We have an integrator who wants a carton palletizing cell with two robot arms. He'll fit it into his customer's packing hall and expects similar sites to follow, so plan on about 40 cells a year. Two lines arrive side by side, 1,810 mm apart, with roller tops at 750 mm. Each brings up to five filled cartons a minute, mostly 560 × 360 × 415 mm and 20 kg. A bench beside one line adds flat cartons of 390 × 300 × 130 mm and 5 kg, which have to join that line. Some lids are only tucked in, so no carton may hang from its lid. They go on 1000 × 800 mm pallets to DIN 15146-1, up to 400 kg loaded, and at least eight empties should wait inside the cell.

Rate each arm for 180 kg at its flange, tool included, because he'll hang other tools on it later. His tools have twelve M12 screws on a 125 mm circle, a 63 mm spigot and a hole for one 10 mm pin. Each arm must swing half a turn either way from straight ahead. If one runs into its end at full speed, it has to stop without wrecking castings or gears. Everything that stands on the floor must fit 6.5 m across by 6.6 m deep, and the whole lot should stay under 5.5 t. The hall is dry, with cardboard dust, and works two shifts. There is 400 V three-phase and air at 6 bar. The integrator brings the fence and the control cabinets.

It's a mid-priced product: solid, nothing fancy. We're an ordinary special-machinery builder with machining, fabrication and coating in house. Around us are foundries, forges, plastics moulders, extruders, gear cutters and electronics assemblers that we can call on.

The designer's answer:

**Two lines, two pallets, one stock of empties**

Each line gets its own arm and its own loading pallet, so neither waits for the other. The arms stand outside the conveyors, and three pallet lanes lie straight behind them. The far corner of a loading pallet is at most 2.83 m from its arm's axis. I choose links of 1350 and 1220 mm, with 350 mm of offset at the shoulder and 280 mm at the wrist. As the first link stops 5° above level, that gives 3195 mm of reach.

A magazine on each outer lane would need two hoists and stand in the way of full pallets. One magazine over the middle lane serves both sides. It lifts the stack, and a bar on a belt axis pushes the free pallet left or right over slide bars, with 1930 mm of stroke. Ten pallets of 19 kg and a carriage of about 80 kg pull 2.6 kN. On a 44 mm belt radius that is 117 N m, against the hoist's 160 N m.

The flat cartons come on a short side bed, and a cross pusher moves them over 610 mm. Its blades rise through two gaps between rollers. The bed is therefore driven in three zones by 24 V motor rollers, with no belt across those gaps.

**Carrying a carton that can't hang**

Suction on the lid is out. Side clamps at a friction of 0.3 and a 1 g lift need 20 × 19.6 / (2 × 0.3) = 650 N on each side, which would crush a loosely filled box. I carry the carton from below on nine 12 mm tines that slide between the conveyor rollers. With 50 mm rollers at 62.5 mm pitch, each tine has 2.8 mm of air per side at its underside. A padded plate presses on the lid with 200 N and holds the carton during the swing. While the tines slide out, its foam needs twice their friction to keep a 20 kg carton in place. The plate takes heights from 121 to 441 mm, so both cartons fit.

In a 1 g lift the tines carry 392 + 200 = 592 N, at 322 mm from their first screws. That is 21 N m each, and 147 MPa beside the M6 hole. At this thickness, quenched and tempered 42CrMo4 yields only above 750 MPa. Most of the rest of the gripper is laser-cut aluminium plate, which keeps it near 55 kg and leaves 125 kg of the rating.

**Holding 180 kg three metres out**

A palletizer needs its flange level, so five axes do. A parallelogram would save the A5 motor but adds rods and pivots along both links. I use a servo at A5, which shares its motor type with A6. The five reducers are bought cycloidal units whose main bearings also carry the joints.

- **A1:** the payload alone has 180 × 3.195² = 1840 kg m². With the arm I estimate 3100, and the drive adds 470. The 11 kN m peak gives 3 rad/s², so 105°/s is reached in 0.6 s.
- **A2:** the payload asks 180 × 9.81 × 2.845 = 5.0 kN m, and the arm's own weight about 6 more. That is twice the rated 5.5, for two shifts a day, so A2 gets a counterbalance.
- **A3:** 180 × 9.81 × 1.5 = 2.6 kN m, plus about 1.1 for forearm and wrist, against 4.9 rated.
- **A5:** 180 × 9.81 × 0.28 = 0.49 kN m, against 1.09 rated.
- **A6:** about 0.2 kN m by estimate, against 0.49 rated.

The counterbalance is an oil cylinder with two nitrogen accumulators. Bore 70 and rod 36 leave 2830 mm². At 160 bar that is 45 kN, and on a lever of about 0.18 m it gives 8 kN m. A2 then holds only 3. Its worst place is with the link near 45°, where the cylinder gives about 5 of the 9 kN m needed and leaves 4, against 5.5 rated.

Stretched out, the arm tilts A1's bearings with about 13 kN m, which the reducer supplier must confirm. The screwed joints carry torque by friction. At A2, 18 M16 at 79 kN each, friction 0.15 and radius 82.5 mm slip at 17.6 kN m, above the 15 kN m peak.

Base, column and link arm are ductile iron sand castings. At 80 of each a year patterns pay, and cores give closed box sections with the reducer seats cast in. A third of the way up, the link arm is about 290 × 180 mm with 14 mm walls. Even the full 11 kN m would bend it there with some 12 MPa, so stiffness and the foundry set the wall. Forearm and wrist are aluminium A356, since their weight loads every joint before them. The castings have 2° of draft, seats and pilots are milled, and the screw holes are drilled in jigs.

**Stopping an arm that turns more than a circle**

I give A1 ±185°. A fixed dog and a fixed stop can't allow 370°, so the column's dog takes a loose pin along an arc slot, ±19.5°. Past the range the pin's collar meets a damper. The stretched arm brings ½ × 3100 × 1.83² = 5.2 kJ, and the drive 0.8. Polyurethane at 1.3 J/cm³ would need 4.6 litres. A one-shot steel crush tube takes 50 kN × 120 mm = 6.0 kJ and is replaced after a crash. The pin's greased friction adds a reserve that I don't count on.

**Rollers, frames and cables**

A flat belt under the carton rollers drives each line. Its gearmotor turns an 80 mm pulley at 95 rpm, which is 0.4 m/s. The pallet lanes use the same gearmotor, with chains from roller to roller. A 400 kg pallet at 0.4 m/s has 32 J. If the slowing sensor fails, two rubber buffers of 450 N/mm take it with 3.8 kN each, or about 4.6 if the drive pushes on with its peak of 60 N m.

Frames are sawn tube and flat bar with laser-cut, folded sheet, welded and powder-coated as modules. At this volume nothing there deserves press tools. Faces that carry guides or an arm are machined after welding.

The arm's harness rises through the hollow A1 and runs in a hose along the links. A branch inside the link arm feeds the A3 motor. Air and valve signals pass down the hollow wrist into a spiral that takes up A6's turns. Lane cables lie in trays behind the cross beams.

**Putting it up and keeping it going**

Lanes, magazine and conveyors are set up first, and the lanes are levelled on slotted floor brackets. Then the pedestals are anchored. Each arm is built aside from column and base to wrist, gets motors, counterbalance, gripper, harness and oil, and is lowered on to two pins in its pedestal. The gripper is built on the bench and bolted on through an opening in its hold-down plate. After a crash, the damper and the stop pin's polyurethane sleeve are renewed, the harness is inspected and the axes are mastered again.

**Against the brief**

- **Line spacing, roller height:** met, 1810 and 750 mm.
- **Five cartons a minute per line:** to be tested. Of 12 s, fork and hold-down strokes take about 2.7 s.
- **Both cartons, none hung by its lid; flat ones join:** met. That the foam holds a heavy carton while the tines slide out is to be tested.
- **Pallets of 400 kg:** not shown yet. The buffers give about 10 of their 30 mm, but the ribbed stop plate has to be worked out for 2 × 4.6 kN; the lanes are to be tested under load.
- **Eight empties:** met, ten. The magazine has to be filled with single pallets, because a stack doesn't pass under its wall.
- **180 kg with tool:** met on motor torque; bearing ratings are to be confirmed. That holds for a load centred under the flange; some 0.3 m further out, A5 would reach its rating. A6's carrier screws slip at barely more than its 1.2 kN m peak. That is too little to rely on, so the joint needs dowel pins, which the model lacks.
- **Tool pattern:** met, twelve M12 on 125 mm, a 63 mm bore and one 10 mm pin.
- **Half a turn each way:** met, ±185°.
- **Crash at full speed:** not met yet on A1, A2, A3 and A5, which holds up the release; the swing's stronger damper is to be tested on a first arm. Without friction the damper has no reserve at rated load, even with the drive cut. A drive that pushes on at its peak adds 11 × 0.12 / 0.325 = 4.1 kJ, so the crush tube must take more than 10.1 kJ in the same 120 mm, and dog, pin and stop plate have to be worked out for its higher force. A2 and A3 miss it: their buffers suit set-up speed only, and above it the software limits must brake first. Both need dampers sized for full speed, with the drive's push and the falling weight, and their lugs must be checked for the force. A5 and A6 have no end stops, only software limits. A5 needs damped stops too; A6 meets no metal if it turns on, but tears the hose and cable of its spiral. None of these changes is in the model yet: it still has the 6.0 kJ crush tube with its dog, pin and stop plate, the set-up buffers on A2 and A3, and no end stops on A5.
- **Floor space:** met, 5.72 × 5.96 m. The arms sweep further, which the fence must allow for.
- **Mass:** met by estimate, 4.7 t with pallets and cartons.
- **400 V and 6 bar:** met, with servo and gear motors for 400 V and cylinders for 6 bar. The 24 V for motor rollers, valves and sensors has to come from the integrator's cabinets.
- **Two shifts in cardboard dust:** to be tested, once the life of reducers and guides at this duty has been worked out.
- **Middle price:** not costed; the parts list must be priced before release.

One more trade-off and one check remain. The gripper's side plates reach 75 mm behind the carton and a sensor's cable about 90 mm, so neighbouring cartons stand about 90 mm apart. Two of them take 810 mm and belong along the pallet's 1000 mm side. The first castings should be sectioned or X-rayed at their heavy places.

design.py (build123d, millimetres) builds the pieces and their assembly, and ends with product, the parts list, where each made piece names the folder of its shop programs. Its other words: bodies: what moves as one, the first standing still; joins: how the copies of a body hold; joints: a tree, each at 0 in the pose drawn; stops: copies that meet at the end of a range; loops: pins that close a linkage; couples: gears, screws, belts and cables; cables: drawn only; order: each copy with the way it comes from, and how far; show: about six seconds of the product at work; stands: false if it is held, hung or bolted down; mounted: what a wall, door or bench holds; yearly: how many are made in a year; spec: the ratings, loads, sizes and flows of such a product; drives: what moves each axis; tools: tool points with their payload; harnesses: wires and cables with their ends, holds and runs, cut to length; tolerances: datums, sizes and fits that matter, by piece. Part 1 of 6:

FILE: design.py
"""Carton palletizing cell: two five-axis arms with fork grippers, carton conveyors, pallet lanes and pallet magazine."""

import math
from bisect import bisect
from collections import namedtuple
from functools import cache
from itertools import accumulate

from build123d import *


# ================================================================ Shop standards

PITCH = {3: 0.5, 4: 0.7, 5: 0.8, 6: 1, 8: 1.25, 10: 1.5, 12: 1.75, 16: 2, 20: 2.5, 24: 3}  # ISO 261, coarse
CLEAR = {3: 3.4, 4: 4.5, 5: 5.5, 6: 6.6, 8: 9, 10: 11, 12: 13.5, 16: 17.5, 20: 22, 24: 26}  # ISO 273, medium
CAP_HEAD = {3: 5.5, 4: 7, 5: 8.5, 6: 10, 8: 13, 10: 16, 12: 18, 16: 24, 20: 30}  # ISO 4762
FINE = 1.5  # ISO 261: the pitch of oil plugs (DIN 908) and hydraulic ports (DIN 3852)
DRAFT = 2  # degrees, on the bosses of castings
SLOPE = math.tan(math.radians(DRAFT))
LEAD_IN = 1
PILOT_PLAY = 0.2  # comes off each spigot
ON_FLOOR = (Align.CENTER, Align.CENTER, Align.MIN)
FLIP = Rot(180, 0, 0)
TO_X, TO_MINUS_X, TO_Y, TO_MINUS_Y = Rot(0, 90, 0), Rot(0, -90, 0), Rot(-90, 0, 0), Rot(90, 0, 0)  # where Z then points


# ================================================================ Features


def polar(r, angle):
    return r * math.cos(math.radians(angle)), r * math.sin(math.radians(angle))


def bolt_circle(d, count, z=0, start=None):
    """Places on a circle, straddling +X unless a start angle is given."""
    start = 180 / count if start is None else start
    return [Pos(*polar(d / 2, start + k * 360 / count), z) for k in range(count)]


def corners(dx, dy, z=0):
    return [Pos(sx * dx / 2, sy * dy / 2, z) for sx in (-1, 1) for sy in (-1, 1)]


def within(frame, places, turn=Location()):
    return [frame * at * turn for at in places]


def aimed(at, z, x):
    """A frame at a point with its Z along z, and its X as near to x as can be."""
    z, x = Vector(z).normalized(), Vector(x)
    return Location(Plane(at, x_dir=x - z * x.dot(z), z_dir=z))


def join(solid, *places):
    add([at * solid for at in places] or solid)


def cut(tool, *places):
    add([at * tool for at in places] or tool, mode=Mode.SUBTRACT)


def turned(*profile):
    """A half section of (radius, z), revolved about Z."""
    with BuildPart() as part:
        with BuildSketch(Plane.XZ):
            Polygon(*profile, align=None)
        revolve(axis=Axis.Z)
    return part.part


def stepped(z0, *steps, bore=0):
    """A round body from z0 through steps of (diameter, z where it ends)."""
    starts = [z0, *(z for _, z in steps)]
    outside = [point for (d, z), start in zip(steps, starts) for point in ((d / 2, start), (d / 2, z))]
    return turned((bore / 2, z0), *outside, (bore / 2, starts[-1]))


def disc(d, z0, z1, bore=0):
    return stepped(z0, (d, z1), bore=bore)


def boss(d, z0, z1, parting):
    """A cast boss along Z that is d across at the parting and has draft away from it."""
    levels = sorted({z0, min(max(parting, z0), z1), z1})
    return turned((0, z0), *((d / 2 - SLOPE * abs(z - parting), z) for z in levels), (0, z1))


def block(x0, x1, y0, y1, z0, z1, corner=0):
    with BuildPart() as part:
        with BuildSketch(Plane.XY.offset(z0)):
            with Locations(((x0 + x1) / 2, (y0 + y1) / 2)):
                RectangleRounded(x1 - x0, y1 - y0, corner) if corner else Rectangle(x1 - x0, y1 - y0)
        extrude(amount=z1 - z0)
    return part.part


def outline(*points):
    """A flat face through corners (x, y) or (x, y, radius)."""
    with BuildSketch() as sketch:
        Polygon(*(p[:2] for p in points), align=None)
        for x, y, radius in (p for p in points if len(p) == 3):
            fillet(sketch.vertices().sort_by_distance((x, y, 0))[0], radius)
    return sketch.sketch


def prism(points, z0, z1):
    with BuildPart() as part:
        extrude(Pos(0, 0, z0) * outline(*points), z1 - z0, dir=(0, 0, 1))
    return part.part


def inset(points, by):
    """An anticlockwise polygon with all its sides moved inward."""
    flat = [Vector(*p[:2]) for p in points]
    normals = [Vector(0, 0, 1).cross(b - a).normalized() for a, b in zip(flat, flat[1:] + flat[:1])]
    moved = [p + (m + n) * (by / (1 + m.dot(n))) for p, m, n in zip(flat, normals[-1:] + normals, normals)]
    return [(q.X, q.Y, *p[2:]) for p, q in zip(points, moved)]


def lug(points, z0, z1, parting):
    """A cast lug along Z with an anticlockwise outline at the parting and draft away from it."""
    levels = sorted({z0, min(max(parting, z0), z1), z1})
    with BuildPart() as part:
        loft([Pos(0, 0, z) * outline(*inset(points, SLOPE * abs(z - parting))) for z in levels], ruled=True)
    return part.part


def oblong(x0, x1, y0, y1, *radius):
    return [(x0, y0, *radius), (x1, y0, *radius), (x1, y1, *radius), (x0, y1, *radius)]


@cache
def tapped(m, depth, above=0):
    """A blind thread down from z = 0, with the run-out of its tap drill."""
    return stepped(-depth - 2 * PITCH[m], (m - PITCH[m], -depth), (m, above))


def drilled(d, depth, above=0):
    return disc(d, -depth, above)


def slotted(d, travel, depth):
    """A slot along X, down from z = 0."""
    with BuildPart() as slot:
        with BuildSketch():
            SlotCenterToCenter(travel, d)
        extrude(amount=-depth)
    return slot.part


def keyed_bore(d, key, z0, z1):
    """A bore with a DIN 6885 keyway toward +X; key is its width and its height over the shaft."""
    with BuildPart() as part:
        join(disc(d, z0, z1))
        join(block(0, d / 2 + key[1] + 0.3, -key[0] / 2, key[0] / 2, z0, z1))
    return part.part


BACKLASH = 0.15


def spur_gear(module, teeth, z0, z1):
    """Involute teeth of 20 degrees, the first of them on +X."""
    pitch = module * teeth / 2
    base, root, tip = pitch * math.cos(math.radians(20)), pitch - 1.25 * module, pitch + module

    def involute(r):
        return math.tan(math.acos(min(base / r, 1))) - math.acos(min(base / r, 1))

    def half(r):
        return math.degrees((math.pi * module / 2 - BACKLASH) / (2 * pitch) + involute(pitch) - involute(r))

    foot = max(base, root)
    with BuildPart() as gear:
        with BuildSketch(Plane.XY.offset(z0)):
            with BuildLine():
                for a in (k * 360 / teeth for k in range(teeth)):
                    for side in (-1, 1):
                        ThreePointArc(*(polar(r, a + side * half(r)) for r in (foot, (2 * foot + tip) / 3, tip)))
                        if foot > root:
                            Line(polar(root, a + side * half(foot)), polar(foot, a + side * half(foot)))
                    Line(polar(tip, a - half(tip)), polar(tip, a + half(tip)))
                    Line(polar(root, a + half(foot)), polar(root, a + 360 / teeth - half(foot)))
            make_face()
        extrude(amount=z1 - z0)
    return gear.part


def folded(path, t, z0, z1):
    """Sheet of thickness t along Z. path is the middle line of its section; each bend has an inner radius of 1.5 t."""
    way = [Vector(*b) - Vector(*a) for a, b in zip(path, path[1:])]
    left = [Vector(0, 0, 1).cross(w).normalized() for w in way]
    turns = [0, *(math.copysign(1, a.cross(b).Z) for a, b in zip(way, way[1:])), 0]
    rim = []
    for side in (-1, 1):
        spots = [Vector(*p) + (m + n) * (side * t / 2 / (1 + m.dot(n))) for p, m, n in zip(path, left[:1] + left, left + left[-1:])]
        rim += [(q.X, q.Y, 2 * t - side * turn * t / 2) if turn else (q.X, q.Y) for q, turn in zip(spots, turns)][::-side]
    return prism(rim, z0, z1)


def box_tube(w, h, wall, length):
    """EN 10219 hollow section, along Z from 0."""
    with BuildPart() as tube:
        with BuildSketch():
            RectangleRounded(w, h, 2 * wall)
            RectangleRounded(w - 2 * wall, h - 2 * wall, wall, mode=Mode.SUBTRACT)
        extrude(amount=length)
    return tube.part


# ---------------------------------------------------------------- Sculpted bodies
# A row is (x, y0, y1, z0, z1, fullness above, fullness below): 2 is an ellipse, 6 nearly square.


def section(x, y0, y1, z0, z1, above, below, parting, slope):
    y, half, edges = (y0 + y1) / 2, (y1 - y0) / 2, []
    for high, power in ((z1 - parting, above), (z0 - parting, below)):
        lean = min(slope * abs(high), 0.6 * half)
        turns = [k * math.pi / 400 for k in range(401)]
        rise = [abs(math.sin(t)) ** (2 / power) if 0 < k < 400 else 0 for k, t in enumerate(turns)]
        across = [math.copysign(abs(math.cos(t)) ** (2 / power), math.cos(t)) for t in turns]
        fine = [Vector(x, y + (half - lean * r) * c, parting + high * r) for c, r in zip(across, rise)]
        run = [0, *accumulate((b - a).length for a, b in zip(fine, fine[1:]))]
        spots = [(bisect(run, s := run[-1] * k / 12) - 1, s) for k in range(1, 12)]
        points = [fine[0], *(fine[i] + (fine[i + 1] - fine[i]) * ((s - run[i]) / (run[i + 1] - run[i])) for i, s in spots), fine[-1]]
        ways = [Vector(0, -lean, way * high).normalized() * (run[-1] / 12) for way in (1, -1)]
        edges.append(Edge.make_spline(points, ways, parameters=list(range(13)), scale=False))
    return Wire(edges)


def barrel_end(row, depth, parting):
    """Rows that close a body as a barrel about Z."""
    x, y0, y1, z0, z1, *full = row
    y, rows = (y0 + y1) / 2, []
    for f in (0.12, 0.2, 0.3, 0.4, 0.5, 0.6, 0.7, 0.8, 0.87, 0.93, 0.97, 0.99, 1):
        fz = 1 - (1 - f) ** 4 * 1.3
        rows.append((x + depth * (1 - math.sqrt(1 - f * f)), y + (y0 - y) * f, y + (y1 - y) * f,
                     parting + (z0 - parting) * fz, parting + (z1 - parting) * fz, *full))
    return rows


def even_rows(rows, count):
    """Rows at even steps, on curves that pass through the given ones without overshoot."""
    steps = [math.hypot(b[0] - a[0], max(abs(v - u) for u, v in zip(a[1:5], b[1:5]))) for a, b in zip(rows, rows[1:])]
    rates = [[(v - u) / h for u, v in zip(a, b)] for a, b, h in zip(rows, rows[1:], steps)]
    slopes = [rates[0], *([2 * p * q / (p + q) if p * q > 0 else 0 for p, q in zip(a, b)] for a, b in zip(rates, rates[1:])), rates[-1]]
    out = []
    for i in range(count):
        s, k = i * sum(steps) / (count - 1), 0
        while k < len(steps) - 1 and s > steps[k]:
            s, k = s - steps[k], k + 1
        t, h = s / steps[k], steps[k]
        out.append([(1 + 2 * t) * (1 - t) ** 2 * a + t * (1 - t) ** 2 * h * p + t * t * (3 - 2 * t) * b + t * t * (t - 1) * h * q
                    for a, b, p, q in zip(rows[k], rows[k + 1], slopes[k], slopes[k + 1])])
    return out


@cache
def sculpted(rows, parting, start=0, end=0, count=20):
    """A smooth casting along X, widest at the parting. start and end are the radii of barrel ends."""
    first = barrel_end(rows[0], start, parting) if start else [rows[0]]
    last = barrel_end(rows[-1], -end, parting)[::-1] if end else [rows[-1]]
    rows = even_rows([*first, *rows[1:-1], *last], count)
    near = [(rows[max(k - 1, 0)], rows[min(k + 1, count - 1)]) for k in range(count)]
    steep = [min(math.hypot(1, max(abs(b[1] - a[1]), abs(b[2] - a[2])) / (b[0] - a[0])), 4) for a, b in near]
    return Solid.make_loft([section(*row, parting, SLOPE * s) for row, s in zip(rows, steep)])


def hollow(rows, wall):
    return tuple((x, y0 + wall, y1 - wall, z0 + wall, z1 - wall, *full) for x, y0, y1, z0, z1, *full in rows)


# ---------------------------------------------------------------- Fasteners
# Screws and studs without a lock nut go in with threadlocker

LOCK_NUTS = {4: (7, 3.2, 5), 6: (10, 5.2, 7), 8: (13, 6.8, 9.2), 12: (18, 10.8, 14.4)}  # across flats, hexagon, height
CLINCH_HOLE, RIVET_NUT = 8.7, (13, 20)
WASHERS = {8: (8.4, 16, 1.6), 12: (13, 24, 2.5)}  # ISO 7089, 300 HV: bore, outside, thickness


def make_screw(m, length):
    """ISO 4762 cap screw, grade 10.9."""
    with BuildPart() as screw:
        join(stepped(-length, (m, 0), (CAP_HEAD[m], m)))
        with BuildSketch(Plane.XY.offset(m)):
            RegularPolygon(0.42 * m, 6, major_radius=False)
        extrude(amount=-0.55 * m, mode=Mode.SUBTRACT)
    return screw.part


def make_bolt(m, length):
    """ISO 4017 hexagon bolt."""
    with BuildPart() as bolt:
        with BuildSketch():
            RegularPolygon(0.75 * m, 6, major_radius=False)
        extrude(amount=0.625 * m)
        join(disc(m, -length, 0))
    return bolt.part


def make_lock_nut(m):
    """ISO 10511, with a nylon insert."""
    flats, hexagon, height = LOCK_NUTS[m]
    with BuildPart() as nut:
        with BuildSketch():
            RegularPolygon(flats / 2, 6, major_radius=False)
        extrude(amount=hexagon)
        Cylinder(0.46 * flats, height, align=ON_FLOOR)
        Hole(m / 2)
    return nut.part


def make_thin_nut(m):
    """ISO 4035."""
    with BuildPart() as nut:
        with BuildSketch():
            RegularPolygon(0.75 * m, 6, major_radius=False)
        extrude(amount=m / 2)
        Hole(m / 2)
    return nut.part


def make_washer(m):
    bore, d, t = WASHERS[m]
    return disc(d, 0, t, bore=bore)


def make_rivet_nut():
    """M10, flush. Its small head, and the bulge that setting raises behind the wall, are left out"""
    return disc(RIVET_NUT[0], -RIVET_NUT[1], 0, bore=10)


def make_clinch_nut():
    return stepped(-0.9, (CLINCH_HOLE, 0), (11, 4), bore=6)


# ================================================================ Arm: axes

A2_OUT, A2_UP, LINK, FOREARM, A6_OUT, FLANGE_DOWN = 350, 675, 1350, 1220, 280, 250
A1_RANGE, A2_RANGE, A3_RANGE, A6_RANGE = (-185, 185), (-140, -5), (0, 155), (-350, 350)
A5_RANGE = (-120, 45)  # keeps the flange level from a forearm 120 down to 45 up

# ================================================================ Arm: servo motors (bought)

Motor = namedtuple("Motor", "side length flange circle screw spigot shaft reach key end_screw sockets_z plugs kg")
LARGE_MOTOR = Motor(190, 260, 14, 215, 12, 180, 28, 70, (8, 3), 8, -62, ("M23 6", "M17 8"), 26)
SMALL_MOTOR = Motor(110, 230, 9, 130, 8, 95, 19, 40, (6, 2.5), 6, -175, ("M17 6", "M12 8"), 8)
SPIGOT_HEIGHT, SOCKET_HEIGHT, MOTOR_CAP = 4, 12, 34
SHAFT_PLAY = 0.03


def motor_sockets(m):
    """The mouths of the power socket and the resolver socket."""
    return [Pos(m.side / 2 + SOCKET_HEIGHT, side * m.side / 6, m.sockets_z) * TO_X for side in (-1, 1)]


def motor_rooms(m):
    """Where the stator, the rear bearing and the brake end."""
    return -0.55 * m.length, -0.55 * m.length - 24, MOTOR_CAP - m.length


def make_motor_housing(m):
    stator_end, bearing_end, brake_end = motor_rooms(m)
    with BuildPart() as housing:
        with BuildSketch():
            Rectangle(m.side, m.side)
            chamfer(vertices(), m.side / 25)
        extrude(amount=-m.flange)
        with BuildSketch():
            Rectangle(m.side, m.side)
            chamfer(vertices(), m.side / 5)
            with Locations(bolt_circle(m.circle, 4)):
                Circle(m.screw, mode=Mode.SUBTRACT)
        extrude(amount=brake_end)
        join(disc(m.spigot - PILOT_PLAY, 0, SPIGOT_HEIGHT))
        join(disc(m.side / 7, -SOCKET_HEIGHT - 2, 0), *motor_sockets(m))
        cut(stepped(brake_end, (0.8 * m.side, bearing_end), (2 * m.shaft, stator_end), (0.85 * m.side, -24), (2 * m.shaft, -2), (m.shaft + 8, 9)))
        cut(drilled(CLEAR[m.screw], m.flange), *bolt_circle(m.circle, 4))
    return housing.part


def make_motor_cap(m):
    front = MOTOR_CAP - m.length
    with BuildPart() as cap:
        with BuildSketch(Plane.XY.offset(front)):
            Rectangle(0.94 * m.side, 0.94 * m.side)
            chamfer(vertices(), m.side / 4)
        extrude(amount=8 - MOTOR_CAP)
        chamfer(cap.edges().group_by(Axis.Z)[0], 4)
        join(disc(m.side / 5, -m.length, front))  # plug over the rescue drive
        join(block(-0.58 * m.side, -0.4 * m.side, -m.side / 12, m.side / 12, front - 20, front, 3), Pos(0, m.side / 7), Pos(0, -m.side / 7))
        cut(disc(2 * m.shaft, front - 20, front))
    return cap.part


def make_motor_stator(m):
    return disc(0.85 * m.side, motor_rooms(m)[0] + 4, -28, bore=m.side / 2 + 2)


def make_motor_brake(m):
    _, bearing_end, brake_end = motor_rooms(m)
    return stepped(brake_end + 4, (0.6 * m.side, brake_end + 14), (0.75 * m.side, bearing_end), bore=m.shaft + 7)


def make_motor_resolver(m):
    return disc(2 * m.shaft, MOTOR_CAP - m.length - 20, MOTOR_CAP - m.length - 2, bore=m.shaft + 7)


def make_motor_bearing(m):
    return disc(2 * m.shaft, -16, 0, bore=m.shaft + 6)


def make_motor_rotor(m):
    journal = m.shaft + 6 - 2 * SHAFT_PLAY
    with BuildPart() as rotor:
        join(stepped(MOTOR_CAP - m.length - 19.5, (journal, motor_rooms(m)[0] + 0.5), (m.side / 2, -24.5),
                     (journal, SPIGOT_HEIGHT + 1), (m.shaft - SHAFT_PLAY, m.reach)))
        join(block(m.shaft / 3, m.shaft / 2 + m.key[1], (SHAFT_PLAY - m.key[0]) / 2, (m.key[0] - SHAFT_PLAY) / 2, 10, m.reach - 3))
        cut(drilled(m.end_screw, 20), Pos(0, 0, m.reach))
    return rotor.part


def motor_seat(m):
    """Cuts a motor's pilot and threads into a face at z = 0, the metal lying toward +Z."""
    r = m.spigot / 2
    pilot = turned((0, 0), (r + LEAD_IN, 0), (r, LEAD_IN), (r, SPIGOT_HEIGHT + 1), (0, SPIGOT_HEIGHT + 1))
    return [pilot, *(at * FLIP * tapped(m.screw, 1.75 * m.screw) for at in bolt_circle(m.circle, 4))]


# ================================================================ Arm: cycloidal reducers (bought)
# The case seats on z = 0 and the carrier's face lies toward +Z. Catalogue sizes of RV units

Bolts = namedtuple("Bolts", "circle count m length")
Reducer = namedtuple("Reducer", "d spigot hub bore back flange front face disc cranks crank sun case_bolts hub_bolts ratio")
A1_REDUCER = Reducer(470, 416, 350, 138, 55, 35, 85, 100, 20, 138, 44, 170, Bolts(444, 16, 12, 55), Bolts(300, 12, 16, 50), 42)
A2_REDUCER = Reducer(395, 350, 290, 0, 50, 30, 62, 72, 18, 95, 40, 44, Bolts(373, 16, 12, 50), Bolts(165, 18, 16, 60), 250)
A3_REDUCER = Reducer(325, 284, 236, 0, 50, 30, 62, 72, 16, 78, 34, 44, Bolts(305, 24, 10, 50), Bolts(165, 16, 16, 60), 230)
A5_REDUCER = Reducer(200, 164, 130, 0, 32, 18, 38, 45, 10, 46, 18, 32, Bolts(183, 12, 8, 35), Bolts(96, 10, 12, 40), 161)
A6_REDUCER = Reducer(222, 188, 150, 66, 25, 18, 36, 42, 8, 58, 14, 80, Bolts(206, 8, 8, 35), Bolts(96, 6, 10, 25), 32.5)
RING_WALL, TUBE_WALL, RUNNING_PLAY = 8, 3, 0.1
DRAIN_D, A1_DRAIN_R = 8, 150  # the port in the A1 carrier, between two of its bolts
LIP = 0.6  # how far a seal is pressed back by its shaft
ECCENTRICS = [Pos(2, 0), Pos(-2, 0) * FLIP]

Spur = namedtuple("Spur", "module pinion wheel width motor motor_z")  # input stage of a hollow reducer; motor_z: the motor's flange
A1_SPUR = Spur(3, 20, 100, 30, LARGE_MOTOR, -157)
A6_SPUR = Spur(2, 30, 90, 18, SMALL_MOTOR, -84)


def spur_offset(s):
    return s.module * (s.pinion + s.wheel) / 2


def crank_places(r):
    return bolt_circle(2 * r.cranks, 3, start=0)


def make_reducer_case(r):
    with BuildPart() as case:
        join(stepped(-r.back, (r.spigot - 4, -10), (r.spigot - PILOT_PLAY, 0), (r.d, r.flange), (r.spigot - 4, r.front), bore=r.spigot - 2 * RING_WALL))
        join(disc(r.spigot - RING_WALL, -r.disc - 2, r.disc + 2, bore=r.hub + 12))  # pin ring
        cut(disc(CLEAR[r.case_bolts.m], 0, r.flange), *bolt_circle(*r.case_bolts[:2]))
    return case.part


def make_reducer_carrier(r, spur=None):
    gap = r.disc + 2
    with BuildPart() as carrier:
        join(stepped(gap, (r.hub - RUNNING_PLAY, r.front), (r.hub - PILOT_PLAY, r.face), bore=r.bore))
        join(disc(r.hub - RUNNING_PLAY, -r.back, -gap, bore=r.bore or r.sun + RUNNING_PLAY))
        join(disc(r.crank, -gap, gap), *bolt_circle(2 * r.cranks, 3))
        if spur:
            join(disc(r.bore, spur.motor_z - 2, r.face, bore=r.bore - 2 * TUBE_WALL))  # cable tube
            join(disc(r.bore + 8, -2.5, -RUNNING_PLAY, bore=r.bore - 2), Pos(0, 0, spur.motor_z + spur.motor.reach + 2 - spur.width))
        cut(disc(r.crank * 0.7, -r.back, gap + r.disc), *crank_places(r))
        if r is A1_REDUCER:
            cut(disc(DRAIN_D, gap, r.face), Pos(0, -A1_DRAIN_R))
        cut(drilled(r.hub_bolts.m, 1.75 * r.hub_bolts.m), *bolt_circle(*r.hub_bolts[:2], r.face))
    return carrier.part


def make_reducer_bearing(r):
    """Angular-contact main bearing, standing on z = 0."""
    inner, outer, wide = r.hub / 2, r.spigot / 2 - RING_WALL, 1.4 * r.disc
    return turned((inner, 0), (outer, 0), (outer, wide), (outer - 3, wide), (outer - 3, wide - 2), (inner + 3, wide - 2), (inner + 3, wide), (inner, wide))


def make_reducer_seal(r):
    return disc(r.spigot - 2 * RING_WALL, r.front - 10, r.front - 1, bore=r.hub - 2 * LIP)


def make_reducer_disc(r):
    """Cycloid disc, without its lobes"""
    with BuildPart() as wheel:
        join(disc(r.hub + 6, 0.5, r.disc + 0.5))
        cut(disc(r.sun + 6, 0, r.disc + 1))
        cut(disc(r.crank, 0, r.disc + 1), *crank_places(r))
        cut(disc(r.crank + 6, 0, r.disc + 1), *bolt_circle(2 * r.cranks, 3))
    return wheel.part


def make_reducer_crank(r):
    """Crankshaft with two eccentrics and its spur wheel, without teeth"""
    with BuildPart() as crank:
        join(stepped(-r.back - 2 - 0.7 * r.disc, (2 * r.cranks - r.sun - 1, -r.back - 2), (r.crank * 0.7, 2 * r.disc + 2)))
        join(disc(r.crank, 0.5, r.disc + 0.5), *ECCENTRICS)
    return crank.part


def make_reducer_input(r, m, motor_z):
    with BuildPart() as gear:
        join(disc(r.sun, motor_z + SPIGOT_HEIGHT + 1, r.disc + 1.5))
        cut(keyed_bore(m.shaft, m.key, motor_z, motor_z + m.reach + 1))
    return gear.part


def make_reducer_centre_gear(r, s):
    tip = s.motor_z + s.motor.reach
    with BuildPart() as gear:
        join(spur_gear(s.module, s.wheel, tip + 2 - s.width, tip))
        join(disc(r.sun, tip, -r.back - RUNNING_PLAY))
        cut(disc(r.bore + RUNNING_PLAY, s.motor_z, 0))
    return gear.part


PINION_HUB = 9  # its wall


def pinion(s):
    m, tip = s.motor, s.motor.reach + 1
    with BuildPart() as gear:
        join(spur_gear(s.module, s.pinion, tip - s.width, tip))
        join(disc(m.shaft + 2 * PINION_HUB, SPIGOT_HEIGHT + 1, tip))
        cut(keyed_bore(m.shaft, m.key, 0, tip))
    return gear.part


def make_a1_pinion():
    return pinion(A1_SPUR)


def make_a6_pinion():
    return pinion(A6_SPUR)


END_WASHER = 3


def make_end_washer(m):
    return disc(m.shaft + 10, 0, END_WASHER, bore=CLEAR[m.end_screw])


TUBE_SEAL_WALL, TUBE_SEAL_HEIGHT = 7, 8


def make_tube_seal(r):
    """Radial lip seal round a cable tube."""
    inner, outer = r.bore / 2, r.bore / 2 + TUBE_SEAL_WALL
    return turned((inner + 2, 0), (outer, 0), (outer, TUBE_SEAL_HEIGHT), (outer - 2, TUBE_SEAL_HEIGHT), (outer - 2, 2), (inner + 3, 2), (inner + 2, 6), (inner - LIP, 6))


def case_room(r, floor, mouth, stock, *relief):
    """The cored room for a reducer's case from its floor out through the shroud, with stock on seat and pilot."""
    return stepped(floor, *relief, (r.spigot + 4, -12), (r.spigot - 2 * stock, stock), (r.d + 6 - 2 * stock, mouth))


def case_threads(r):
    b = r.case_bolts
    lead_in = turned((0, -LEAD_IN), (r.spigot / 2, -LEAD_IN), (r.spigot / 2 + LEAD_IN, 0), (0, 0))
    return [lead_in, *(at * tapped(b.m, b.length - r.flange + 3) for at in bolt_circle(*b[:2]))]


HUB_PILOT = 6  # how deep a carrier sits in the link that it turns
SPOT_FACE = {12: 26, 16: 26}


def hub_grip(r):
    return r.hub_bolts.length - 1.5 * r.hub_bolts.m


def hub_seat(r):
    """Cuts a carrier's pilot and spot-faced holes; its face is z = 0, the metal lying toward +Z."""
    b, pilot = r.hub_bolts, r.hub / 2
    recess = turned((0, -HUB_PILOT), (pilot + LEAD_IN, -HUB_PILOT), (pilot, LEAD_IN - HUB_PILOT), (pilot, 0), (0, 0))
    hole = stepped(0, (CLEAR[b.m], hub_grip(r)), (SPOT_FACE[b.m], hub_grip(r) + 15))
    return [recess, *(at * hole for at in bolt_circle(*b[:2]))]


def machine(tools, frame=Location()):
    add([frame * tool for tool in tools], mode=Mode.SUBTRACT)


# ================================================================ Arm: castings
# Each has a skin and cored rooms

PRINT = 70  # how far a core stands out of its casting
BUFFER_D, BUFFER_HEIGHT, BUFFER_Z, DOG_D = 40, 25, 162, 50
RING_STEM, RING_THREAD = 75, 14  # from a hose ring's middle to its seat, and on into it
PIN_D, PIN_LENGTH, PIN_HEAD = 40, 115, 8  # both pins of the counterbalance
RING_SEAT, GAUGE_SEAT, GAUGE_PIN_SEAT, PLUG_SEAT = (12, RING_THREAD + 3, 24), (10, 14, 16), (6, 8, 11), (16, 16, 24)  # thread, depth, shoulder or spot face
# An axis is mastered where the feeler of its cartridge rides over the crown of a gauge pin on the next link
MASTERED_AT = {1: 0, 2: -90, 3: 16, 5: 30, 6: -90}
GAUGE_PINS = {"Gauge button": 8.5, "Short gauge pin": 32.5, "Middle gauge pin": 52, "Long gauge pin": 68}
FEELER, LONG_FEELER = 24, 52
WALL_RING_SEAT = (12, 22, 24)
SHAFT_PASSAGE, HUB_PASSAGE = 70, 50
BALANCER_Z, CRANK, PIVOT_X, PIVOT_UP, EYE_WIDTH = 290, 185, -435, 610, 44


def stud_seat(m, depth, shoulder, through=0):
    """A thread in a drilled seat, on whose cone a shoulder bears at z = 0."""
    r, core, end = shoulder / 2 + 1, (m - PITCH[m]) / 2, through or depth + 2 * PITCH[m]
    return turned((0, -end), (core, -end), (core, -depth), (m / 2, -depth), (m / 2, 0.3 * (m - shoulder)), (r, 0.6), (r, 32), (0, 32))


def plug_seat(through=20):
    """DIN 3852-1 form X: the plug's sealing ring is clamped on a flat spot face at z = 0."""
    m, depth, spot_face = PLUG_SEAT
    return stepped(-through, (m - FINE, -depth), (m, 0), (spot_face, 32))


def buffer_places(radius, first, last):
    """Seats of the two buffers that the stop dog meets one degree beyond the angles first and last."""
    beyond = 1 + math.degrees(DOG_D / 2 / radius)
    return [Rot(0, 0, first - beyond) * Pos(radius, -BUFFER_HEIGHT, BUFFER_Z) * TO_Y,
            Rot(0, 0, last + beyond) * Pos(radius, BUFFER_HEIGHT, BUFFER_Z) * TO_MINUS_Y]


def buffer_lugs(radius, first, last, z0, z1, parting):
    beyond = 1 + math.degrees(DOG_D / 2 / radius)
    face = BUFFER_HEIGHT - SLOPE * (BUFFER_Z - BUFFER_D / 2 - 4 - parting)
    ahead = [(-70, face), (28, face, 6), (22, 62, 10), (-70, 105)]
    behind = [(x, -y, *r) for x, y, *r in reversed(ahead)]
    return [Rot(0, 0, angle) * Pos(radius, 0) * lug(points, z0, z1, parting) for angle, points in ((first - beyond, behind), (last + beyond, ahead))]


# ---------------------------------------------------------------- Base: on z = 0, its connectors toward -Y

FOOT, FOOT_CORNER, FOOT_HEIGHT, BASE_D, BASE_HEIGHT, BASE_WALL = 830, 105, 30, 532, 325, 16
A1_SEAT = 335
BASE_DECK = A1_SEAT - A1_REDUCER.face
BOX_HALF, BOX_BACK = 192, -280  # the niche for the junction box
FORK_LUG = [(BOX_HALF, -332, 12), (400, -240, 20), (400, -100, 20), (250, -10), (BOX_HALF, -10)]
FORK_LUG_HEIGHT, FORK_POCKET = 295, (212, 372, 178, 275)
FOOT_BOLTS = [*corners(560, 756), *corners(756, 560)]
FOOT_PINS, FOOT_PIN_D = [Pos(330, -330), Pos(-330, 330)], 20
BRACKET_BOLTS = within(Pos(0, BOX_BACK, 160) * TO_MINUS_Y, corners(320, 220))
CABLE_DOOR = (-70, 70, 35, 150)
A1_GAUGE_R, A1_GAUGE_ANGLE = 248, -55
A1_GAUGE_PIN = Pos(*polar(A1_GAUGE_R, 90 + MASTERED_AT[1] + A1_GAUGE_ANGLE), BASE_HEIGHT)
A1_DRAIN, A1_DRAIN_DEPTH = Pos(0, 256, BASE_DECK - 16) * TO_Y, 113
# The trailing stop of A1: the column's dog takes a sleeved pin along an arc slot, and one degree past the range the pin's collar meets a crash damper
TRAIL_AT, TRAIL_R, TRAIL_SWING, TRAIL_T, TRAIL_PIN_D, TRAIL_SLEEVE = Rot(0, 0, 74) * Pos(0, 0, 235), 325, 19.5, 40, 40, (60, 40)
TRAIL_POSTS, POST_SCREWS = [Rot(0, 0, side * 58) * Pos(294, 0) for side in (-1, 1)], [Pos(0, -20), Pos(0, 20)]
TRAIL_SCREWS = [post * at for post in TRAIL_POSTS for at in POST_SCREWS]
# The collar on the plate and the keeper under it keep the pin upright; they slide in grease
TRAIL_PLAY, TRAIL_COLLAR, TRAIL_KEEPER, TRAIL_HEAD, TRAIL_THREAD = 0.4, (120, 55), (80, 25), (44, 5), 29
SLEEVE_Z = (TRAIL_T + TRAIL_COLLAR[1], TRAIL_T + TRAIL_COLLAR[1] + TRAIL_SLEEVE[1])
# Each damper lies along the chord of the pin's overrun, under the dog's path, and folds up against a lug. It is renewed after a crash
DAMPER_D, DAMPER_LENGTH, DAMPER_STROKE, DAMPER_STUD, DAMPER_R, DAMPER_UP = 50, 170, 120, (12, 18), 322, 35
TRAIL_OVERRUN = 2 * math.degrees(math.asin(DAMPER_STROKE / 2 / TRAIL_R))
DAMPER_SEATS = [Rot(0, 0, side * (TRAIL_SWING + TRAIL_OVERRUN / 2)) * Pos(DAMPER_R, side * (DAMPER_LENGTH + (TRAIL_COLLAR[0] - DAMPER_STROKE) / 2), TRAIL_T)
                * Rot(0, 0, -side * 90) for side in (-1, 1)]  # on the plate, X toward the pin
DAMPER_AT, STOP_LUG, LUG_LAND = Pos(0, 0, DAMPER_UP) * TO_X, (30, 60, 60), 12
TRAIL_FLARE = 85  # the plate's rim is struck from so far behind A1, and widens under the lugs
THICK_WASHER = (60, 8)


def quarters(points):
    """An anticlockwise outline and its three mirror images."""
    return [[(sx * x, sy * y, *r) for x, y, *r in points][::sx * sy] for sx in (1, -1) for sy in (1, -1)]


def base_skin(stock=0):
    half, cut_back = FOOT / 2, FOOT / 2 - FOOT_CORNER
    toe = [(BOX_HALF, -half, 10), (cut_back, -half, 30), (half, -cut_back, 30), (half, -BOX_HALF, 20), (225, -70), (BOX_HALF, -70)]
    with BuildPart() as rib:
        join(lug(oblong(230, 440, -11, 11), -10, 170, -10))
        add(TO_MINUS_Y * prism([(240, -10), (450, -10), (450, 26), (240, 168)], -20, 20), mode=Mode.INTERSECT)
    with BuildPart() as skin:
        join(boss(BASE_D, -stock, BASE_HEIGHT, -10))
        add([lug(points, -10, FOOT_HEIGHT, -10) for points in quarters(toe)])
        add([lug(points, -10, FORK_LUG_HEIGHT, -10) for points in quarters(inset(FORK_LUG, 2))[::2]])
        join(lug(oblong(-BOX_HALF - 30, BOX_HALF + 30, BOX_BACK - 16, -130), -10, FORK_LUG_HEIGHT - 2, -10))
        join(rib.part, Rot(0, 0, 45), Rot(0, 0, 135))
        foot = -10 - TRAIL_AT.position.Z
        join(lug(oblong(-68, 38, -50, 50, 8), foot, 0, foot), *within(TRAIL_AT, TRAIL_POSTS))
        split(bisect_by=Plane.XY.offset(-stock))
    return skin.part


def base_rooms():
    ceiling, inner = BASE_DECK - hub_grip(A1_REDUCER) - 2, BASE_D / 2 - BASE_WALL
    with BuildPart() as inside:
        join(block(-BOX_HALF, BOX_HALF, BOX_BACK - 40, -125, -PRINT, FORK_LUG_HEIGHT + 20))
        cut(boss(BASE_D + 1, -PRINT, BASE_HEIGHT, -10))
        cut(block(-40, 40, BOX_BACK, BOX_BACK + 18, -PRINT, BASE_HEIGHT, 4), *(Pos(side * (BOX_HALF - 14), 0) for side in (-1, 1)))
        join(turned((0, -PRINT), (inner + SLOPE * PRINT, -PRINT), (inner - SLOPE * ceiling, ceiling + 16), (190, ceiling + 16), (175, ceiling), (0, ceiling)))
        join(stepped(0, (250, BASE_DECK + HUB_PILOT + 2), (A1_REDUCER.d + 14, BASE_HEIGHT + PRINT)))
        join(block(*CABLE_DOOR, 200, 290, 20), TO_MINUS_Y)
        cut(drilled(34, A1_DRAIN_DEPTH + 10, 10), A1_DRAIN)
    with BuildPart() as pocket:
        join(block(*FORK_POCKET, -20, 345, 18), TO_MINUS_Y)
        join(lug(inset(FORK_LUG, 16), -PRINT, FORK_POCKET[2] + 20, -10))
        cut(disc(BASE_D + 4, -PRINT, BASE_HEIGHT))
    return [inside.part, pocket.part, pocket.part.mirror(Plane.YZ)]


def make_base():
    with BuildPart() as base:
        add(base_skin())
        machine(base_rooms())
        machine([disc(A1_REDUCER.hub + 30, -HUB_PILOT - 5, -HUB_PILOT), *hub_seat(A1_REDUCER)], Pos(0, 0, BASE_DECK) * FLIP)
        cut(disc(CLEAR[24], 0, FOOT_HEIGHT), *FOOT_BOLTS)
        cut(disc(FOOT_PIN_D, 0, FOOT_HEIGHT), *FOOT_PINS)
        cut(drilled(8, 20), *BRACKET_BOLTS)
        cut(tapped(*GAUGE_PIN_SEAT[:2]), A1_GAUGE_PIN)
        cut(tapped(20, 35), *within(TRAIL_AT, TRAIL_SCREWS))
        cut(plug_seat(A1_DRAIN_DEPTH), A1_DRAIN)
        cut(disc(DRAIN_D, A1_DRAIN.position.Z, BASE_DECK), Pos(0, A1_DRAIN_R))
    return base.part


def make_stop_plate():
    reach = TRAIL_SWING + TRAIL_OVERRUN
    end = [(DAMPER_SEATS[1] * Pos(-STOP_LUG[0] - LUG_LAND, y)).position for y in (-STOP_LUG[1] / 2 - LUG_LAND, TRAIL_R)]
    with BuildPart() as plate:
        with BuildSketch():
            with Locations((-TRAIL_FLARE, 0)):
                Circle(TRAIL_R + TRAIL_COLLAR[0] / 2 + TRAIL_FLARE)
            Circle(BASE_D / 2 - 5, mode=Mode.SUBTRACT)
            Polygon((0, 0), *((x, -y) for x, y, _ in end), *((x, y) for x, y, _ in end[::-1]), align=None, mode=Mode.INTERSECT)
            fillet(vertices(), 15)
            with BuildLine(mode=Mode.PRIVATE):
                arc = CenterArc((0, 0), TRAIL_R, -reach, 2 * reach)
            SlotArc(arc, TRAIL_PIN_D + TRAIL_PLAY, mode=Mode.SUBTRACT)
        extrude(amount=TRAIL_T)
        cut(disc(CLEAR[20], 0, TRAIL_T), *TRAIL_SCREWS)
    return plate.part


def make_stop_lug():
    thick, wide, high = STOP_LUG
    with BuildPart() as stop:
        join(block(-thick, 0, -wide / 2, wide / 2, 0, high))
        cut(drilled(DAMPER_STUD[0], thick), DAMPER_AT)
    return stop.part


def make_crash_damper():
    """A pre-folded steel tube between two end plates. Its inside is left out"""
    return stepped(-DAMPER_STUD[1], (DAMPER_STUD[0], 0), (DAMPER_D, DAMPER_LENGTH))


def make_stop_pin():
    with BuildPart() as pin:
        join(stepped(-TRAIL_PLAY, (TRAIL_PIN_D, TRAIL_T), (TRAIL_COLLAR[0], SLEEVE_Z[0]), (TRAIL_PIN_D, SLEEVE_Z[1]), (TRAIL_HEAD[0], SLEEVE_Z[1] + TRAIL_HEAD[1])))
        chamfer(pin.edges().filter_by(GeomType.CIRCLE).group_by(SortBy.RADIUS)[-1], LEAD_IN)  # keeps the rim from digging into the plate
        chamfer(pin.edges().sort_by(Axis.Z)[-1], 3 * LEAD_IN)  # leads the sleeve over the head
        cut(tapped(20, TRAIL_THREAD), Pos(0, 0, -TRAIL_PLAY) * FLIP)
    return pin.part


def make_stop_sleeve():
    return disc(TRAIL_SLEEVE[0], *SLEEVE_Z, bore=TRAIL_PIN_D - 1)  # stretched on


def make_stop_keeper():
    with BuildPart() as keeper:
        join(disc(TRAIL_KEEPER[0], 0, TRAIL_KEEPER[1], bore=CLEAR[20]))
        chamfer(keeper.edges().filter_by(GeomType.CIRCLE).group_by(SortBy.RADIUS)[-1], LEAD_IN)
    return keeper.part


def make_thick_washer():
    return disc(THICK_WASHER[0], 0, THICK_WASHER[1], bore=CLEAR[12])


# ---------------------------------------------------------------- Column: X forward, Y left, z = 0 at the foot; parted at y = 0

A2_FRAME = Pos(A2_OUT, 0, A2_UP) * TO_MINUS_Y  # Z runs along A2 to the right, as it does in link arm and forearm
MOTOR_FACE, CASE_SEAT, SHROUD = 18, 125, 184  # along Z, at both A2 and A3
HUB_FACE = CASE_SEAT + A2_REDUCER.face
GEAR_FLOOR = 52
SHOULDER_D, MOUTH_D, COLUMN_WALL = 448, 290, 18
TURNTABLE = [(268, -12), (268, 26), (240, 44), (226, 98), (182, 138), (0, 142)]  # radius, height over the A1 seat
TRUNK_PLANE = Plane((0, 0, 0), x_dir=(0, 0, 1), z_dir=(0, 1, 0))
TRUNK_ROWS = ((350, -150, 255, -165, 228, 2.5, 3), (430, -95, 385, -170, 224, 2.6, 4), (510, -25, 500, -172, 204, 2.7, 5),
              (590, 45, 562, -172, 178, 2.8, 5), (660, 98, 580, -172, 156, 2.8, 5), (903, 112, 580, -172, 128, 2.8, 5))
TRUNK_CROWN = 228
TRUNK_ROOM = ((395, -95, 300, -148, 206, 2.55, 3.5), (510, 0, 470, -154, 185, 2.7, 5), (590, 68, 542, -154, 159, 2.8, 5),
              (660, 118, 562, -154, 137, 2.8, 5), (885, 130, 562, -154, 110, 2.8, 5))

TAIL_ROWS = ((-520, 528, 692, -30, 212, 5, 5), (-410, 516, 696, -48, 212, 5, 6), (-290, 446, 706, -106, 205, 7, 7),
             (-150, 410, 720, -122, 200, 7, 7), (40, 410, 745, -122, 180, 7, 6), (200, 440, 790, -80, 160, 6, 4))
TAIL_END = 82
TAIL_ROOM = [(-496, 590, 30), (-465, 552, 30), (-385, 536, 30), (-290, 484, 30), (100, 484, 20), (100, 600, 30), (20, 690, 30), (-290, 680, 30), (-465, 668, 30), (-496, 630, 30)]
TAIL_POCKET = [(-384, 532, 10), (-296, 480, 10), (-278, 480), (-278, 662), (-368, 662, 20), (-368, 580)]
WINDOW = [(-378, -110, 30), (-310, -160, 60), (-120, -166, 60), (112, -138, 30), (112, 92, 30), (-60, 105, 60), (-278, 88, 10)]
SIDE_RIB, SIDE_RIB_FACE = [(-125, 455), (135, 455), (135, 700), (-35, 575, 60)], 140  # blends the left wall into trunk and turntable
TURNTABLE_PAD, TURNTABLE_PAD_FACE = oblong(-200, -105, 370, 405, 4), Rot(0, 0, 132) * Pos(243, 0) * TO_X
COLUMN_DECK = A1_SEAT - A1_SPUR.motor_z
A1_FRAME = Pos(0, 0, A1_SEAT) * FLIP
A1_MOTOR_ANGLE = 189
A1_MOTOR = Pos(*polar(spur_offset(A1_SPUR), A1_MOTOR_ANGLE), COLUMN_DECK) * FLIP
PIVOT = Pos(PIVOT_X, 0, PIVOT_UP) * TO_MINUS_Y
PIVOT_FACE = BALANCER_Z - EYE_WIDTH / 2 - 1
PIVOT_FLOOR = BALANCER_Z + EYE_WIDTH / 2 + 1 - PIN_LENGTH
COLUMN_RINGS = [aimed((-255, 107, 615), (0, 1, 0), (-1, 0, -0.75)), aimed((-497, -165, 568), (-0.8, -0.06, -0.6), (0.1, -1, -0.1)),
                Pos(70, -229, 400) * TO_MINUS_Y * Rot(0, 0, 12)]
RING_BOSS = (40, -20, 2)  # diameter, from, to: under the last ring's spacer, so that its thread ends clear of the A1 oil room
COLUMN_CLIP = aimed((0, 99.8, 620), (0, -1, 0), (0, 0, 1))  # holds the cables over the hollow of A1
A1_FILLER, A2_FILLER = Pos(0, -118, COLUMN_DECK - 15), A2_FRAME * Rot(0, 0, 90) * Pos(219, 0, 72) * TO_X  # A1 takes 6.3 l, to the middle of its spur gears; the air over them takes up the growth of the warm oil
A2_DRAIN = A2_FRAME * Pos(-15, -262, 66) * TO_MINUS_Y
COLUMN_PLUGS = [(A1_FILLER, 24), (A2_FILLER, 45), (A2_DRAIN, 96)]
TOOLING_HOLES = [Pos(-90, 0, 670) * TO_Y, Pos(-200, 0, 550) * TO_Y]
A1_DOG_R, A1_DOG_FLANKS = TRAIL_R + 20, (156, 172)  # both flanks are radial, so that the dog pushes the stop pin along its slot
A1_DOG = [(-A1_DOG_R, A1_SEAT + 6), (-230, A1_SEAT + 4), (-200, A1_SEAT + 75), (5 - A1_DOG_R, A1_SEAT + 50, 12)]
A2_STOPS = (262, -A2_RANGE[1], -A2_RANGE[0])
A1_GAUGE, A2_GAUGE_ANGLE = Pos(*polar(A1_GAUGE_R, A1_GAUGE_ANGLE), A1_SEAT + FEELER - 1), 67.5
A2_GAUGE = A2_FRAME * Rot(0, 0, A2_GAUGE_ANGLE) * Pos(217, 0, 174) * TO_X


def column_skin(stock=0):
    with BuildPart() as rib:
        join(lug(SIDE_RIB, -SIDE_RIB_FACE, -60, -60))
        fillet(rib.edges().group_by(Axis.Z)[0], 12)
    with BuildPart() as pad:
        join(lug(TURNTABLE_PAD, -240, -90, -90), TO_MINUS_Y)
        split(bisect_by=Plane(TURNTABLE_PAD_FACE), keep=Keep.BOTTOM)
    with BuildPart() as dog:
        join(lug(A1_DOG, -150, 10, 0), TO_MINUS_Y)
        add(prism([(0, -10), (0, 0), polar(A1_DOG_R, A1_DOG_FLANKS[0]), (-A1_DOG_R - 25, -10)], A1_SEAT, COLUMN_DECK), mode=Mode.INTERSECT)
    with BuildPart() as skin:
        join(turned((0, A1_SEAT - 12), *((r, A1_SEAT + h) for r, h in TURNTABLE)))
        split(bisect_by=Plane.XY.offset(A1_SEAT - stock))
        join(TRUNK_PLANE * sculpted(TRUNK_ROWS, 0, end=TRUNK_CROWN, count=24))
        join(sculpted(TAIL_ROWS, 0, start=TAIL_END, count=28), TO_MINUS_Y)
        join(boss(SHOULDER_D, -10, SHROUD, 0), A2_FRAME)
        join(boss(120, 0, PIVOT_FACE + stock, 0), PIVOT)
        join(rib.part, TO_MINUS_Y)
        join(pad.part)
        join(dog.part)
        join(boss(*RING_BOSS, RING_BOSS[1]), COLUMN_RINGS[2])
        add([A2_FRAME * stop for stop in buffer_lugs(*A2_STOPS, -12, SHROUD + 2, 0)])
    return skin.part


def column_rooms(stock=0):
    with BuildPart() as inside:
        join(TRUNK_PLANE * sculpted(TRUNK_ROOM, 0, end=TRUNK_CROWN - COLUMN_WALL))
        cut(turned((0, A1_SEAT), (250, A1_SEAT), (228, A1_SEAT + 100), (176, COLUMN_DECK - 12), (0, COLUMN_DECK - 12)))
        join(prism(WINDOW, COLUMN_DECK - 14, 900))
        cut(prism([(-284, COLUMN_DECK - 20), (-284, COLUMN_DECK + 20), (-400, COLUMN_DECK + 70), (-400, COLUMN_DECK - 20)], -200, 200), TO_MINUS_Y)
        join(prism(TAIL_ROOM, 56, 180), TO_MINUS_Y)
        join(prism(TAIL_POCKET, -40, 60), TO_MINUS_Y)
        cut(prism([(-180, -184), (110, -184), (110, -142)], 460, 700))
        cut(disc(92, PIVOT_FLOOR - 34, PIVOT_FACE), PIVOT)
        join(block(60, 300, 500, 760, -60, 10, 30), TO_MINUS_Y)
        join(block(90, 170, 630, 750, -64, 14, 20), TO_MINUS_Y)  # way for the A2 motor's cables
        join(disc(MOUTH_D, -300, 0), A2_FRAME)
        cut(stepped(MOTOR_FACE + 12, (A2_REDUCER.spigot + 40, CASE_SEAT - 36), (SHOULDER_D + 10, SHROUD)), A2_FRAME)
        cut(drilled(40, 40), A2_FILLER)
        cut(drilled(36, 86), A2_DRAIN)
        cut(disc(250, MOTOR_FACE - 4, SHROUD), A2_FRAME)
        cut(block(-96, 96, -96, 96, -stock, 20, 12), A1_MOTOR)
        cut(disc(164, COLUMN_DECK - 20, COLUMN_DECK + stock))
    with BuildPart() as a1_gears:
        join(case_room(A1_REDUCER, -80, PRINT, stock), A1_FRAME)
        join(turned((0, 70), (208, 70), (208, 86), (172, 121), (0, 121)), Pos(0, 0, A1_SEAT))
        join(disc(A1_REDUCER.bore + 6, A1_SEAT, COLUMN_DECK + stock))
        join(disc(SHAFT_PASSAGE + 14, 30, 90), A1_MOTOR)
    a2_gears = A2_FRAME * Pos(0, 0, CASE_SEAT) * case_room(A2_REDUCER, GEAR_FLOOR - CASE_SEAT, SHROUD - CASE_SEAT + PRINT, stock)
    dimple = PIVOT * turned((0, 20), (30, 14), (47, -8), (52, -50 - PRINT), (0, -50 - PRINT))
    (x0, y0), (x1, y1) = (polar(r, A1_DOG_FLANKS[1]) for r in (TURNTABLE[0][0] + 5, A1_DOG_R + PRINT))
    beside_dog = prism([(x0, y0, 10), (x1, y1), (x1, -y0), (x0, -y0)], A1_SEAT - stock, A1_SEAT + 75)
    return [inside.part, a1_gears.part, a2_gears, dimple, beside_dog]


def pin_seat(floor, face):
    """The bore for a counterbalance pin, with the thread for its draw screw."""
    r = PIN_D / 2
    return [turned((0, floor), (r, floor), (r, face - LEAD_IN), (r + LEAD_IN, face), (0, face)), Pos(0, 0, floor) * tapped(10, 20)]


def make_column():
    with BuildPart() as column:
        add(column_skin())
        machine(column_rooms())
        machine(case_threads(A1_REDUCER), A1_FRAME)
        machine(case_threads(A2_REDUCER), A2_FRAME * Pos(0, 0, CASE_SEAT))
        machine(motor_seat(LARGE_MOTOR), A1_MOTOR)
        cut(drilled(254, 6), A2_FRAME * Pos(0, 0, MOTOR_FACE))
        machine(motor_seat(LARGE_MOTOR), A2_FRAME * Pos(0, 0, MOTOR_FACE))
        cut(disc(SHAFT_PASSAGE, 0, 40), A1_MOTOR, A2_FRAME * Pos(0, 0, MOTOR_FACE))
        cut(drilled(A1_REDUCER.bore + 2 * TUBE_SEAL_WALL, TUBE_SEAL_HEIGHT), Pos(0, 0, COLUMN_DECK))
        machine(pin_seat(PIVOT_FLOOR, PIVOT_FACE), PIVOT)
        cut(stud_seat(*WALL_RING_SEAT), *COLUMN_RINGS[:2])
        cut(stud_seat(*RING_SEAT), COLUMN_RINGS[2])
        cut(drilled(8, 50), COLUMN_CLIP)
        cut(disc(8, -220, 140), *TOOLING_HOLES)
        cut(tapped(10, 18), *within(A2_FRAME, buffer_places(*A2_STOPS)))
        machine([at * plug_seat(depth) for at, depth in COLUMN_PLUGS])
        cut(stud_seat(*GAUGE_SEAT, FEELER), A1_GAUGE, A2_GAUGE)
    return column.part


# ---------------------------------------------------------------- Link arm: X from A2 to A3, Y to the rear, Z to the right

LINK_PARTING, LINK_WALL, LINK_FOOT_R, LINK_HEAD_R = 300, 14, 218, 162
LINK_ROWS = ((-LINK_FOOT_R, -218, 218, 214, 400, 4, 6), (40, -216, 212, 214, 402, 4, 6), (220, -194, 166, 222, 408, 3.6, 6),
             (430, -162, 130, 232, 412, 3.4, 6), (700, -142, 114, 238, 412, 3.4, 6), (1000, -136, 114, 236, 408, 3.4, 6),
             (1190, -146, 134, 224, 396, 3.6, 6), (1325, -160, 160, 212, 382, 4.5, 6), (LINK + LINK_HEAD_R, -162, 162, 212, 380, 4.5, 6))
LINK_HUBS = ((0, 340, 404), (LINK, 300, 384))  # x, the flange boss's diameter, the cover's seat
HUB_POCKET_D, HUB_COVER_D, HUB_COVER_BOLTS = 226, 262, (244, 4)
CLAMP_PAD, CLAMP_XS, CLAMP_BOLTS, CLAMP_Y = 418, (190, 1060), 124, -15
CRANK_FACE = 352
ROD_SLOT = [(-260, 88), (-60, 133, 60), (50, 133, 40), (190, 226), (190, 300), (-260, 300)]
A3_DOG_R, A3_DOG_ANGLE, DOG_END, A3_GAUGE_R = 218, 142, 142, 210
A2_GAUGE_PIN = Pos(*polar(187, A2_GAUGE_ANGLE + MASTERED_AT[2]), 221) * FLIP
A3_GAUGE_PIN = Pos(LINK, 0) * Pos(*polar(A3_GAUGE_R, A3_DOG_ANGLE), DOG_END) * FLIP
LINK_DOOR, LINK_VENT, CORE_PLUG = (290, 450), Pos(900, 0, 250) * FLIP, (50, 10)  # where the motor cables enter, and the plugged core vent on the inner face


def link_arm_skin(stock=0):
    with BuildPart() as skin:
        join(sculpted(LINK_ROWS, LINK_PARTING, LINK_FOOT_R, LINK_HEAD_R, 48))
        for x, d, cover in LINK_HUBS:
            join(boss(d, HUB_FACE - HUB_PILOT - stock, LINK_PARTING - 5, LINK_PARTING), Pos(x, 0))
            join(boss(HUB_COVER_D + 12, LINK_PARTING, cover + stock, LINK_PARTING), Pos(x, 0))
        join(boss(112, 208, CRANK_FACE + 14, LINK_PARTING), Pos(0, CRANK))
        join(boss(DOG_D + 10, DOG_END, LINK_PARTING + 12, LINK_PARTING), Pos(A2_STOPS[0], 0), Pos(LINK, 0) * Pos(*polar(A3_DOG_R, A3_DOG_ANGLE)))
        join(lug(oblong(-26, 26, -82, 82, 10), LINK_PARTING, CLAMP_PAD + stock, LINK_PARTING), *(Pos(x, CLAMP_Y) for x in CLAMP_XS))
    return skin.part


def link_arm_rooms(stock=0):
    floor = HUB_FACE + hub_grip(A2_REDUCER) + 2
    rows = hollow(LINK_ROWS[:-2], LINK_WALL)
    rows = ((rows[0][0] + LINK_WALL, *rows[0][1:]), *rows[1:], (LINK - 60, -120, 115, floor + 6, 362, 3.6, 6))
    with BuildPart() as inside:
        join(sculpted(rows, LINK_PARTING + 4, start=LINK_FOOT_R - LINK_WALL, count=36))
        join(disc(2 * LINK_HEAD_R - 44, floor + 3, 350), Pos(LINK, 0))
        cut(prism(inset([p[:2] for p in ROD_SLOT], -LINK_WALL), BALANCER_Z - 40, BALANCER_Z + 40))
        cut(disc(108, HUB_FACE, CLAMP_PAD), Pos(0, CRANK))
        cut(disc(HUB_COVER_D + 10, LINK_HUBS[0][2] - 30, CLAMP_PAD))
        cut(disc(HUB_POCKET_D + 30, HUB_FACE, floor))
        cut(block(-20, 20, -100, 100, CLAMP_PAD - 34, CLAMP_PAD), *(Pos(x, CLAMP_Y) for x in CLAMP_XS))
        for x, _, cover in LINK_HUBS:
            join(disc(HUB_POCKET_D, floor, cover + PRINT), Pos(x, 0))
        join(block(*LINK_DOOR, CLAMP_Y - 28, CLAMP_Y + 28, LINK_PARTING, CLAMP_PAD + PRINT / 2, 27))
        join(disc(CORE_PLUG[0] - 2 * stock, -50, 30 + PRINT / 2), LINK_VENT)
    return [inside.part, prism(ROD_SLOT, BALANCER_Z - EYE_WIDTH / 2 - 3, BALANCER_Z + EYE_WIDTH / 2 + 3)]


def make_link_arm():
    with BuildPart() as link:
        add(link_arm_skin())
        machine(link_arm_rooms())
        for (x, _, cover), reducer in zip(LINK_HUBS, (A2_REDUCER, A3_REDUCER)):
            machine(hub_seat(reducer), Pos(x, 0, HUB_FACE))
            cut(stepped(HUB_FACE, (HUB_PASSAGE, cover), (HUB_COVER_D + 14, CLAMP_PAD)), Pos(x, 0))
            cut(tapped(6, 12), *within(Pos(x, 0), bolt_circle(*HUB_COVER_BOLTS, cover)))
        machine([disc(80, CRANK_FACE, CLAMP_PAD), *pin_seat(CRANK_FACE - PIN_LENGTH, CRANK_FACE)], Pos(0, CRANK))
        cut(tapped(8, 14), *(Pos(x, CLAMP_Y + side * CLAMP_BOLTS / 2, CLAMP_PAD) for x in CLAMP_XS for side in (-1, 1)))
        cut(stud_seat(*GAUGE_PIN_SEAT), A2_GAUGE_PIN)
        cut(tapped(*GAUGE_PIN_SEAT[:2]), A3_GAUGE_PIN)
    return link.part


def make_core_plug():
    d, high = CORE_PLUG
    with BuildPart() as cup:
        join(disc(d + 0.08, 0, high))
        cut(disc(d - 3, 1.5, high))
    return cup.part


# ---------------------------------------------------------------- Forearm: X from A3 to A5, Y up, Z to the right

FOREARM_PARTING, FOREARM_WALL, ELBOW_R, TIP_R = 110, 12, 184, 120
FOREARM_ROWS = ((-ELBOW_R, -184, 184, 21, 176, 6, 4), (30, -181, 182, 21, 176, 6, 4), (230, -146, 162, 22, 180, 4, 3),
                (430, -120, 138, 26, 186, 3, 2.6), (680, -102, 114, 36, 192, 3, 2.6), (920, -100, 100, 48, 194, 3, 2.8),
                (1070, -112, 104, 54, 192, 3.4, 4), (1200, -120, 118, 56, 186, 4, 6), (FOREARM + TIP_R, -120, 120, 56, 184, 4, 6))
A5_MOTOR_FACE, A5_SEAT = -70, 5
TIP_FACE, TIP_COVER_Z = A5_SEAT + A5_REDUCER.face, 188
TIP_POCKET_D, TIP_COVER_D, TIP_COVER_BOLTS = 126, 162, (144, 4)
A3_STOPS = (A3_DOG_R, A3_DOG_ANGLE + A3_RANGE[0], A3_DOG_ANGLE + A3_RANGE[1])
GLAND_D, FITTING_BOSS, FITTING_BOLTS, FITTING_THREAD = 50, 90, bolt_circle(70, 4), 12
FOREARM_GLAND, FOREARM_PAD = Pos(222, 112, 184) * Rot(0, 0, 15), Pos(290, 180, FOREARM_PARTING) * TO_Y
FOREARM_DOOR = Pos(262, 40)  # the A3 motor's cables leave on the left
FOREARM_RINGS = [Pos(480, 50, 183) * Rot(0, 0, -51), Pos(620, 10, 190), Pos(1060, 0, 191)]
FOREARM_PLUGS = [Pos(0, side * 145, GEAR_FLOOR - 13) * FLIP for side in (1, -1)]  # filler and drain
A3_GAUGE = Rot(0, 0, A3_DOG_ANGLE + MASTERED_AT[3]) * Pos(A3_GAUGE_R, 0, FOREARM_PARTING - 1) * FLIP
A5_GAUGE_R, A5_GAUGE_ANGLE = 135, 225
A5_GAUGE_PIN = Pos(FOREARM, 0) * Pos(*polar(A5_GAUGE_R, A5_GAUGE_ANGLE - MASTERED_AT[5]), 56) * FLIP


def gauge_stub(parting):
    """The boss, along X, that a mastering cartridge crosses."""
    return Pos(0, 0, parting) * TO_X * turned((0, -40), (22, -40), (22, 16), (0, 18))


def forearm_skin(stock=0):
    with BuildPart() as skin:
        join(sculpted(FOREARM_ROWS, FOREARM_PARTING, ELBOW_R, TIP_R, 48))
        join(boss(2 * ELBOW_R - 10, FOREARM_PARTING + 4, SHROUD, FOREARM_PARTING))
        join(boss(270, MOTOR_FACE - stock, FOREARM_PARTING, FOREARM_PARTING))
        join(boss(2 * TIP_R - 8, TIP_FACE - HUB_PILOT - stock, FOREARM_PARTING - 4, FOREARM_PARTING), Pos(FOREARM, 0))
        join(boss(TIP_COVER_D + 10, FOREARM_PARTING, TIP_COVER_Z + stock, FOREARM_PARTING), Pos(FOREARM, 0))
        add(buffer_lugs(*A3_STOPS, FOREARM_PARTING - 12, SHROUD + 2, FOREARM_PARTING))
        join(disc(76, -40, 0), FOREARM_PAD)
        join(boss(FITTING_BOSS, -66, stock, -66), FOREARM_GLAND)
        join(gauge_stub(-1), A3_GAUGE)
    return skin.part
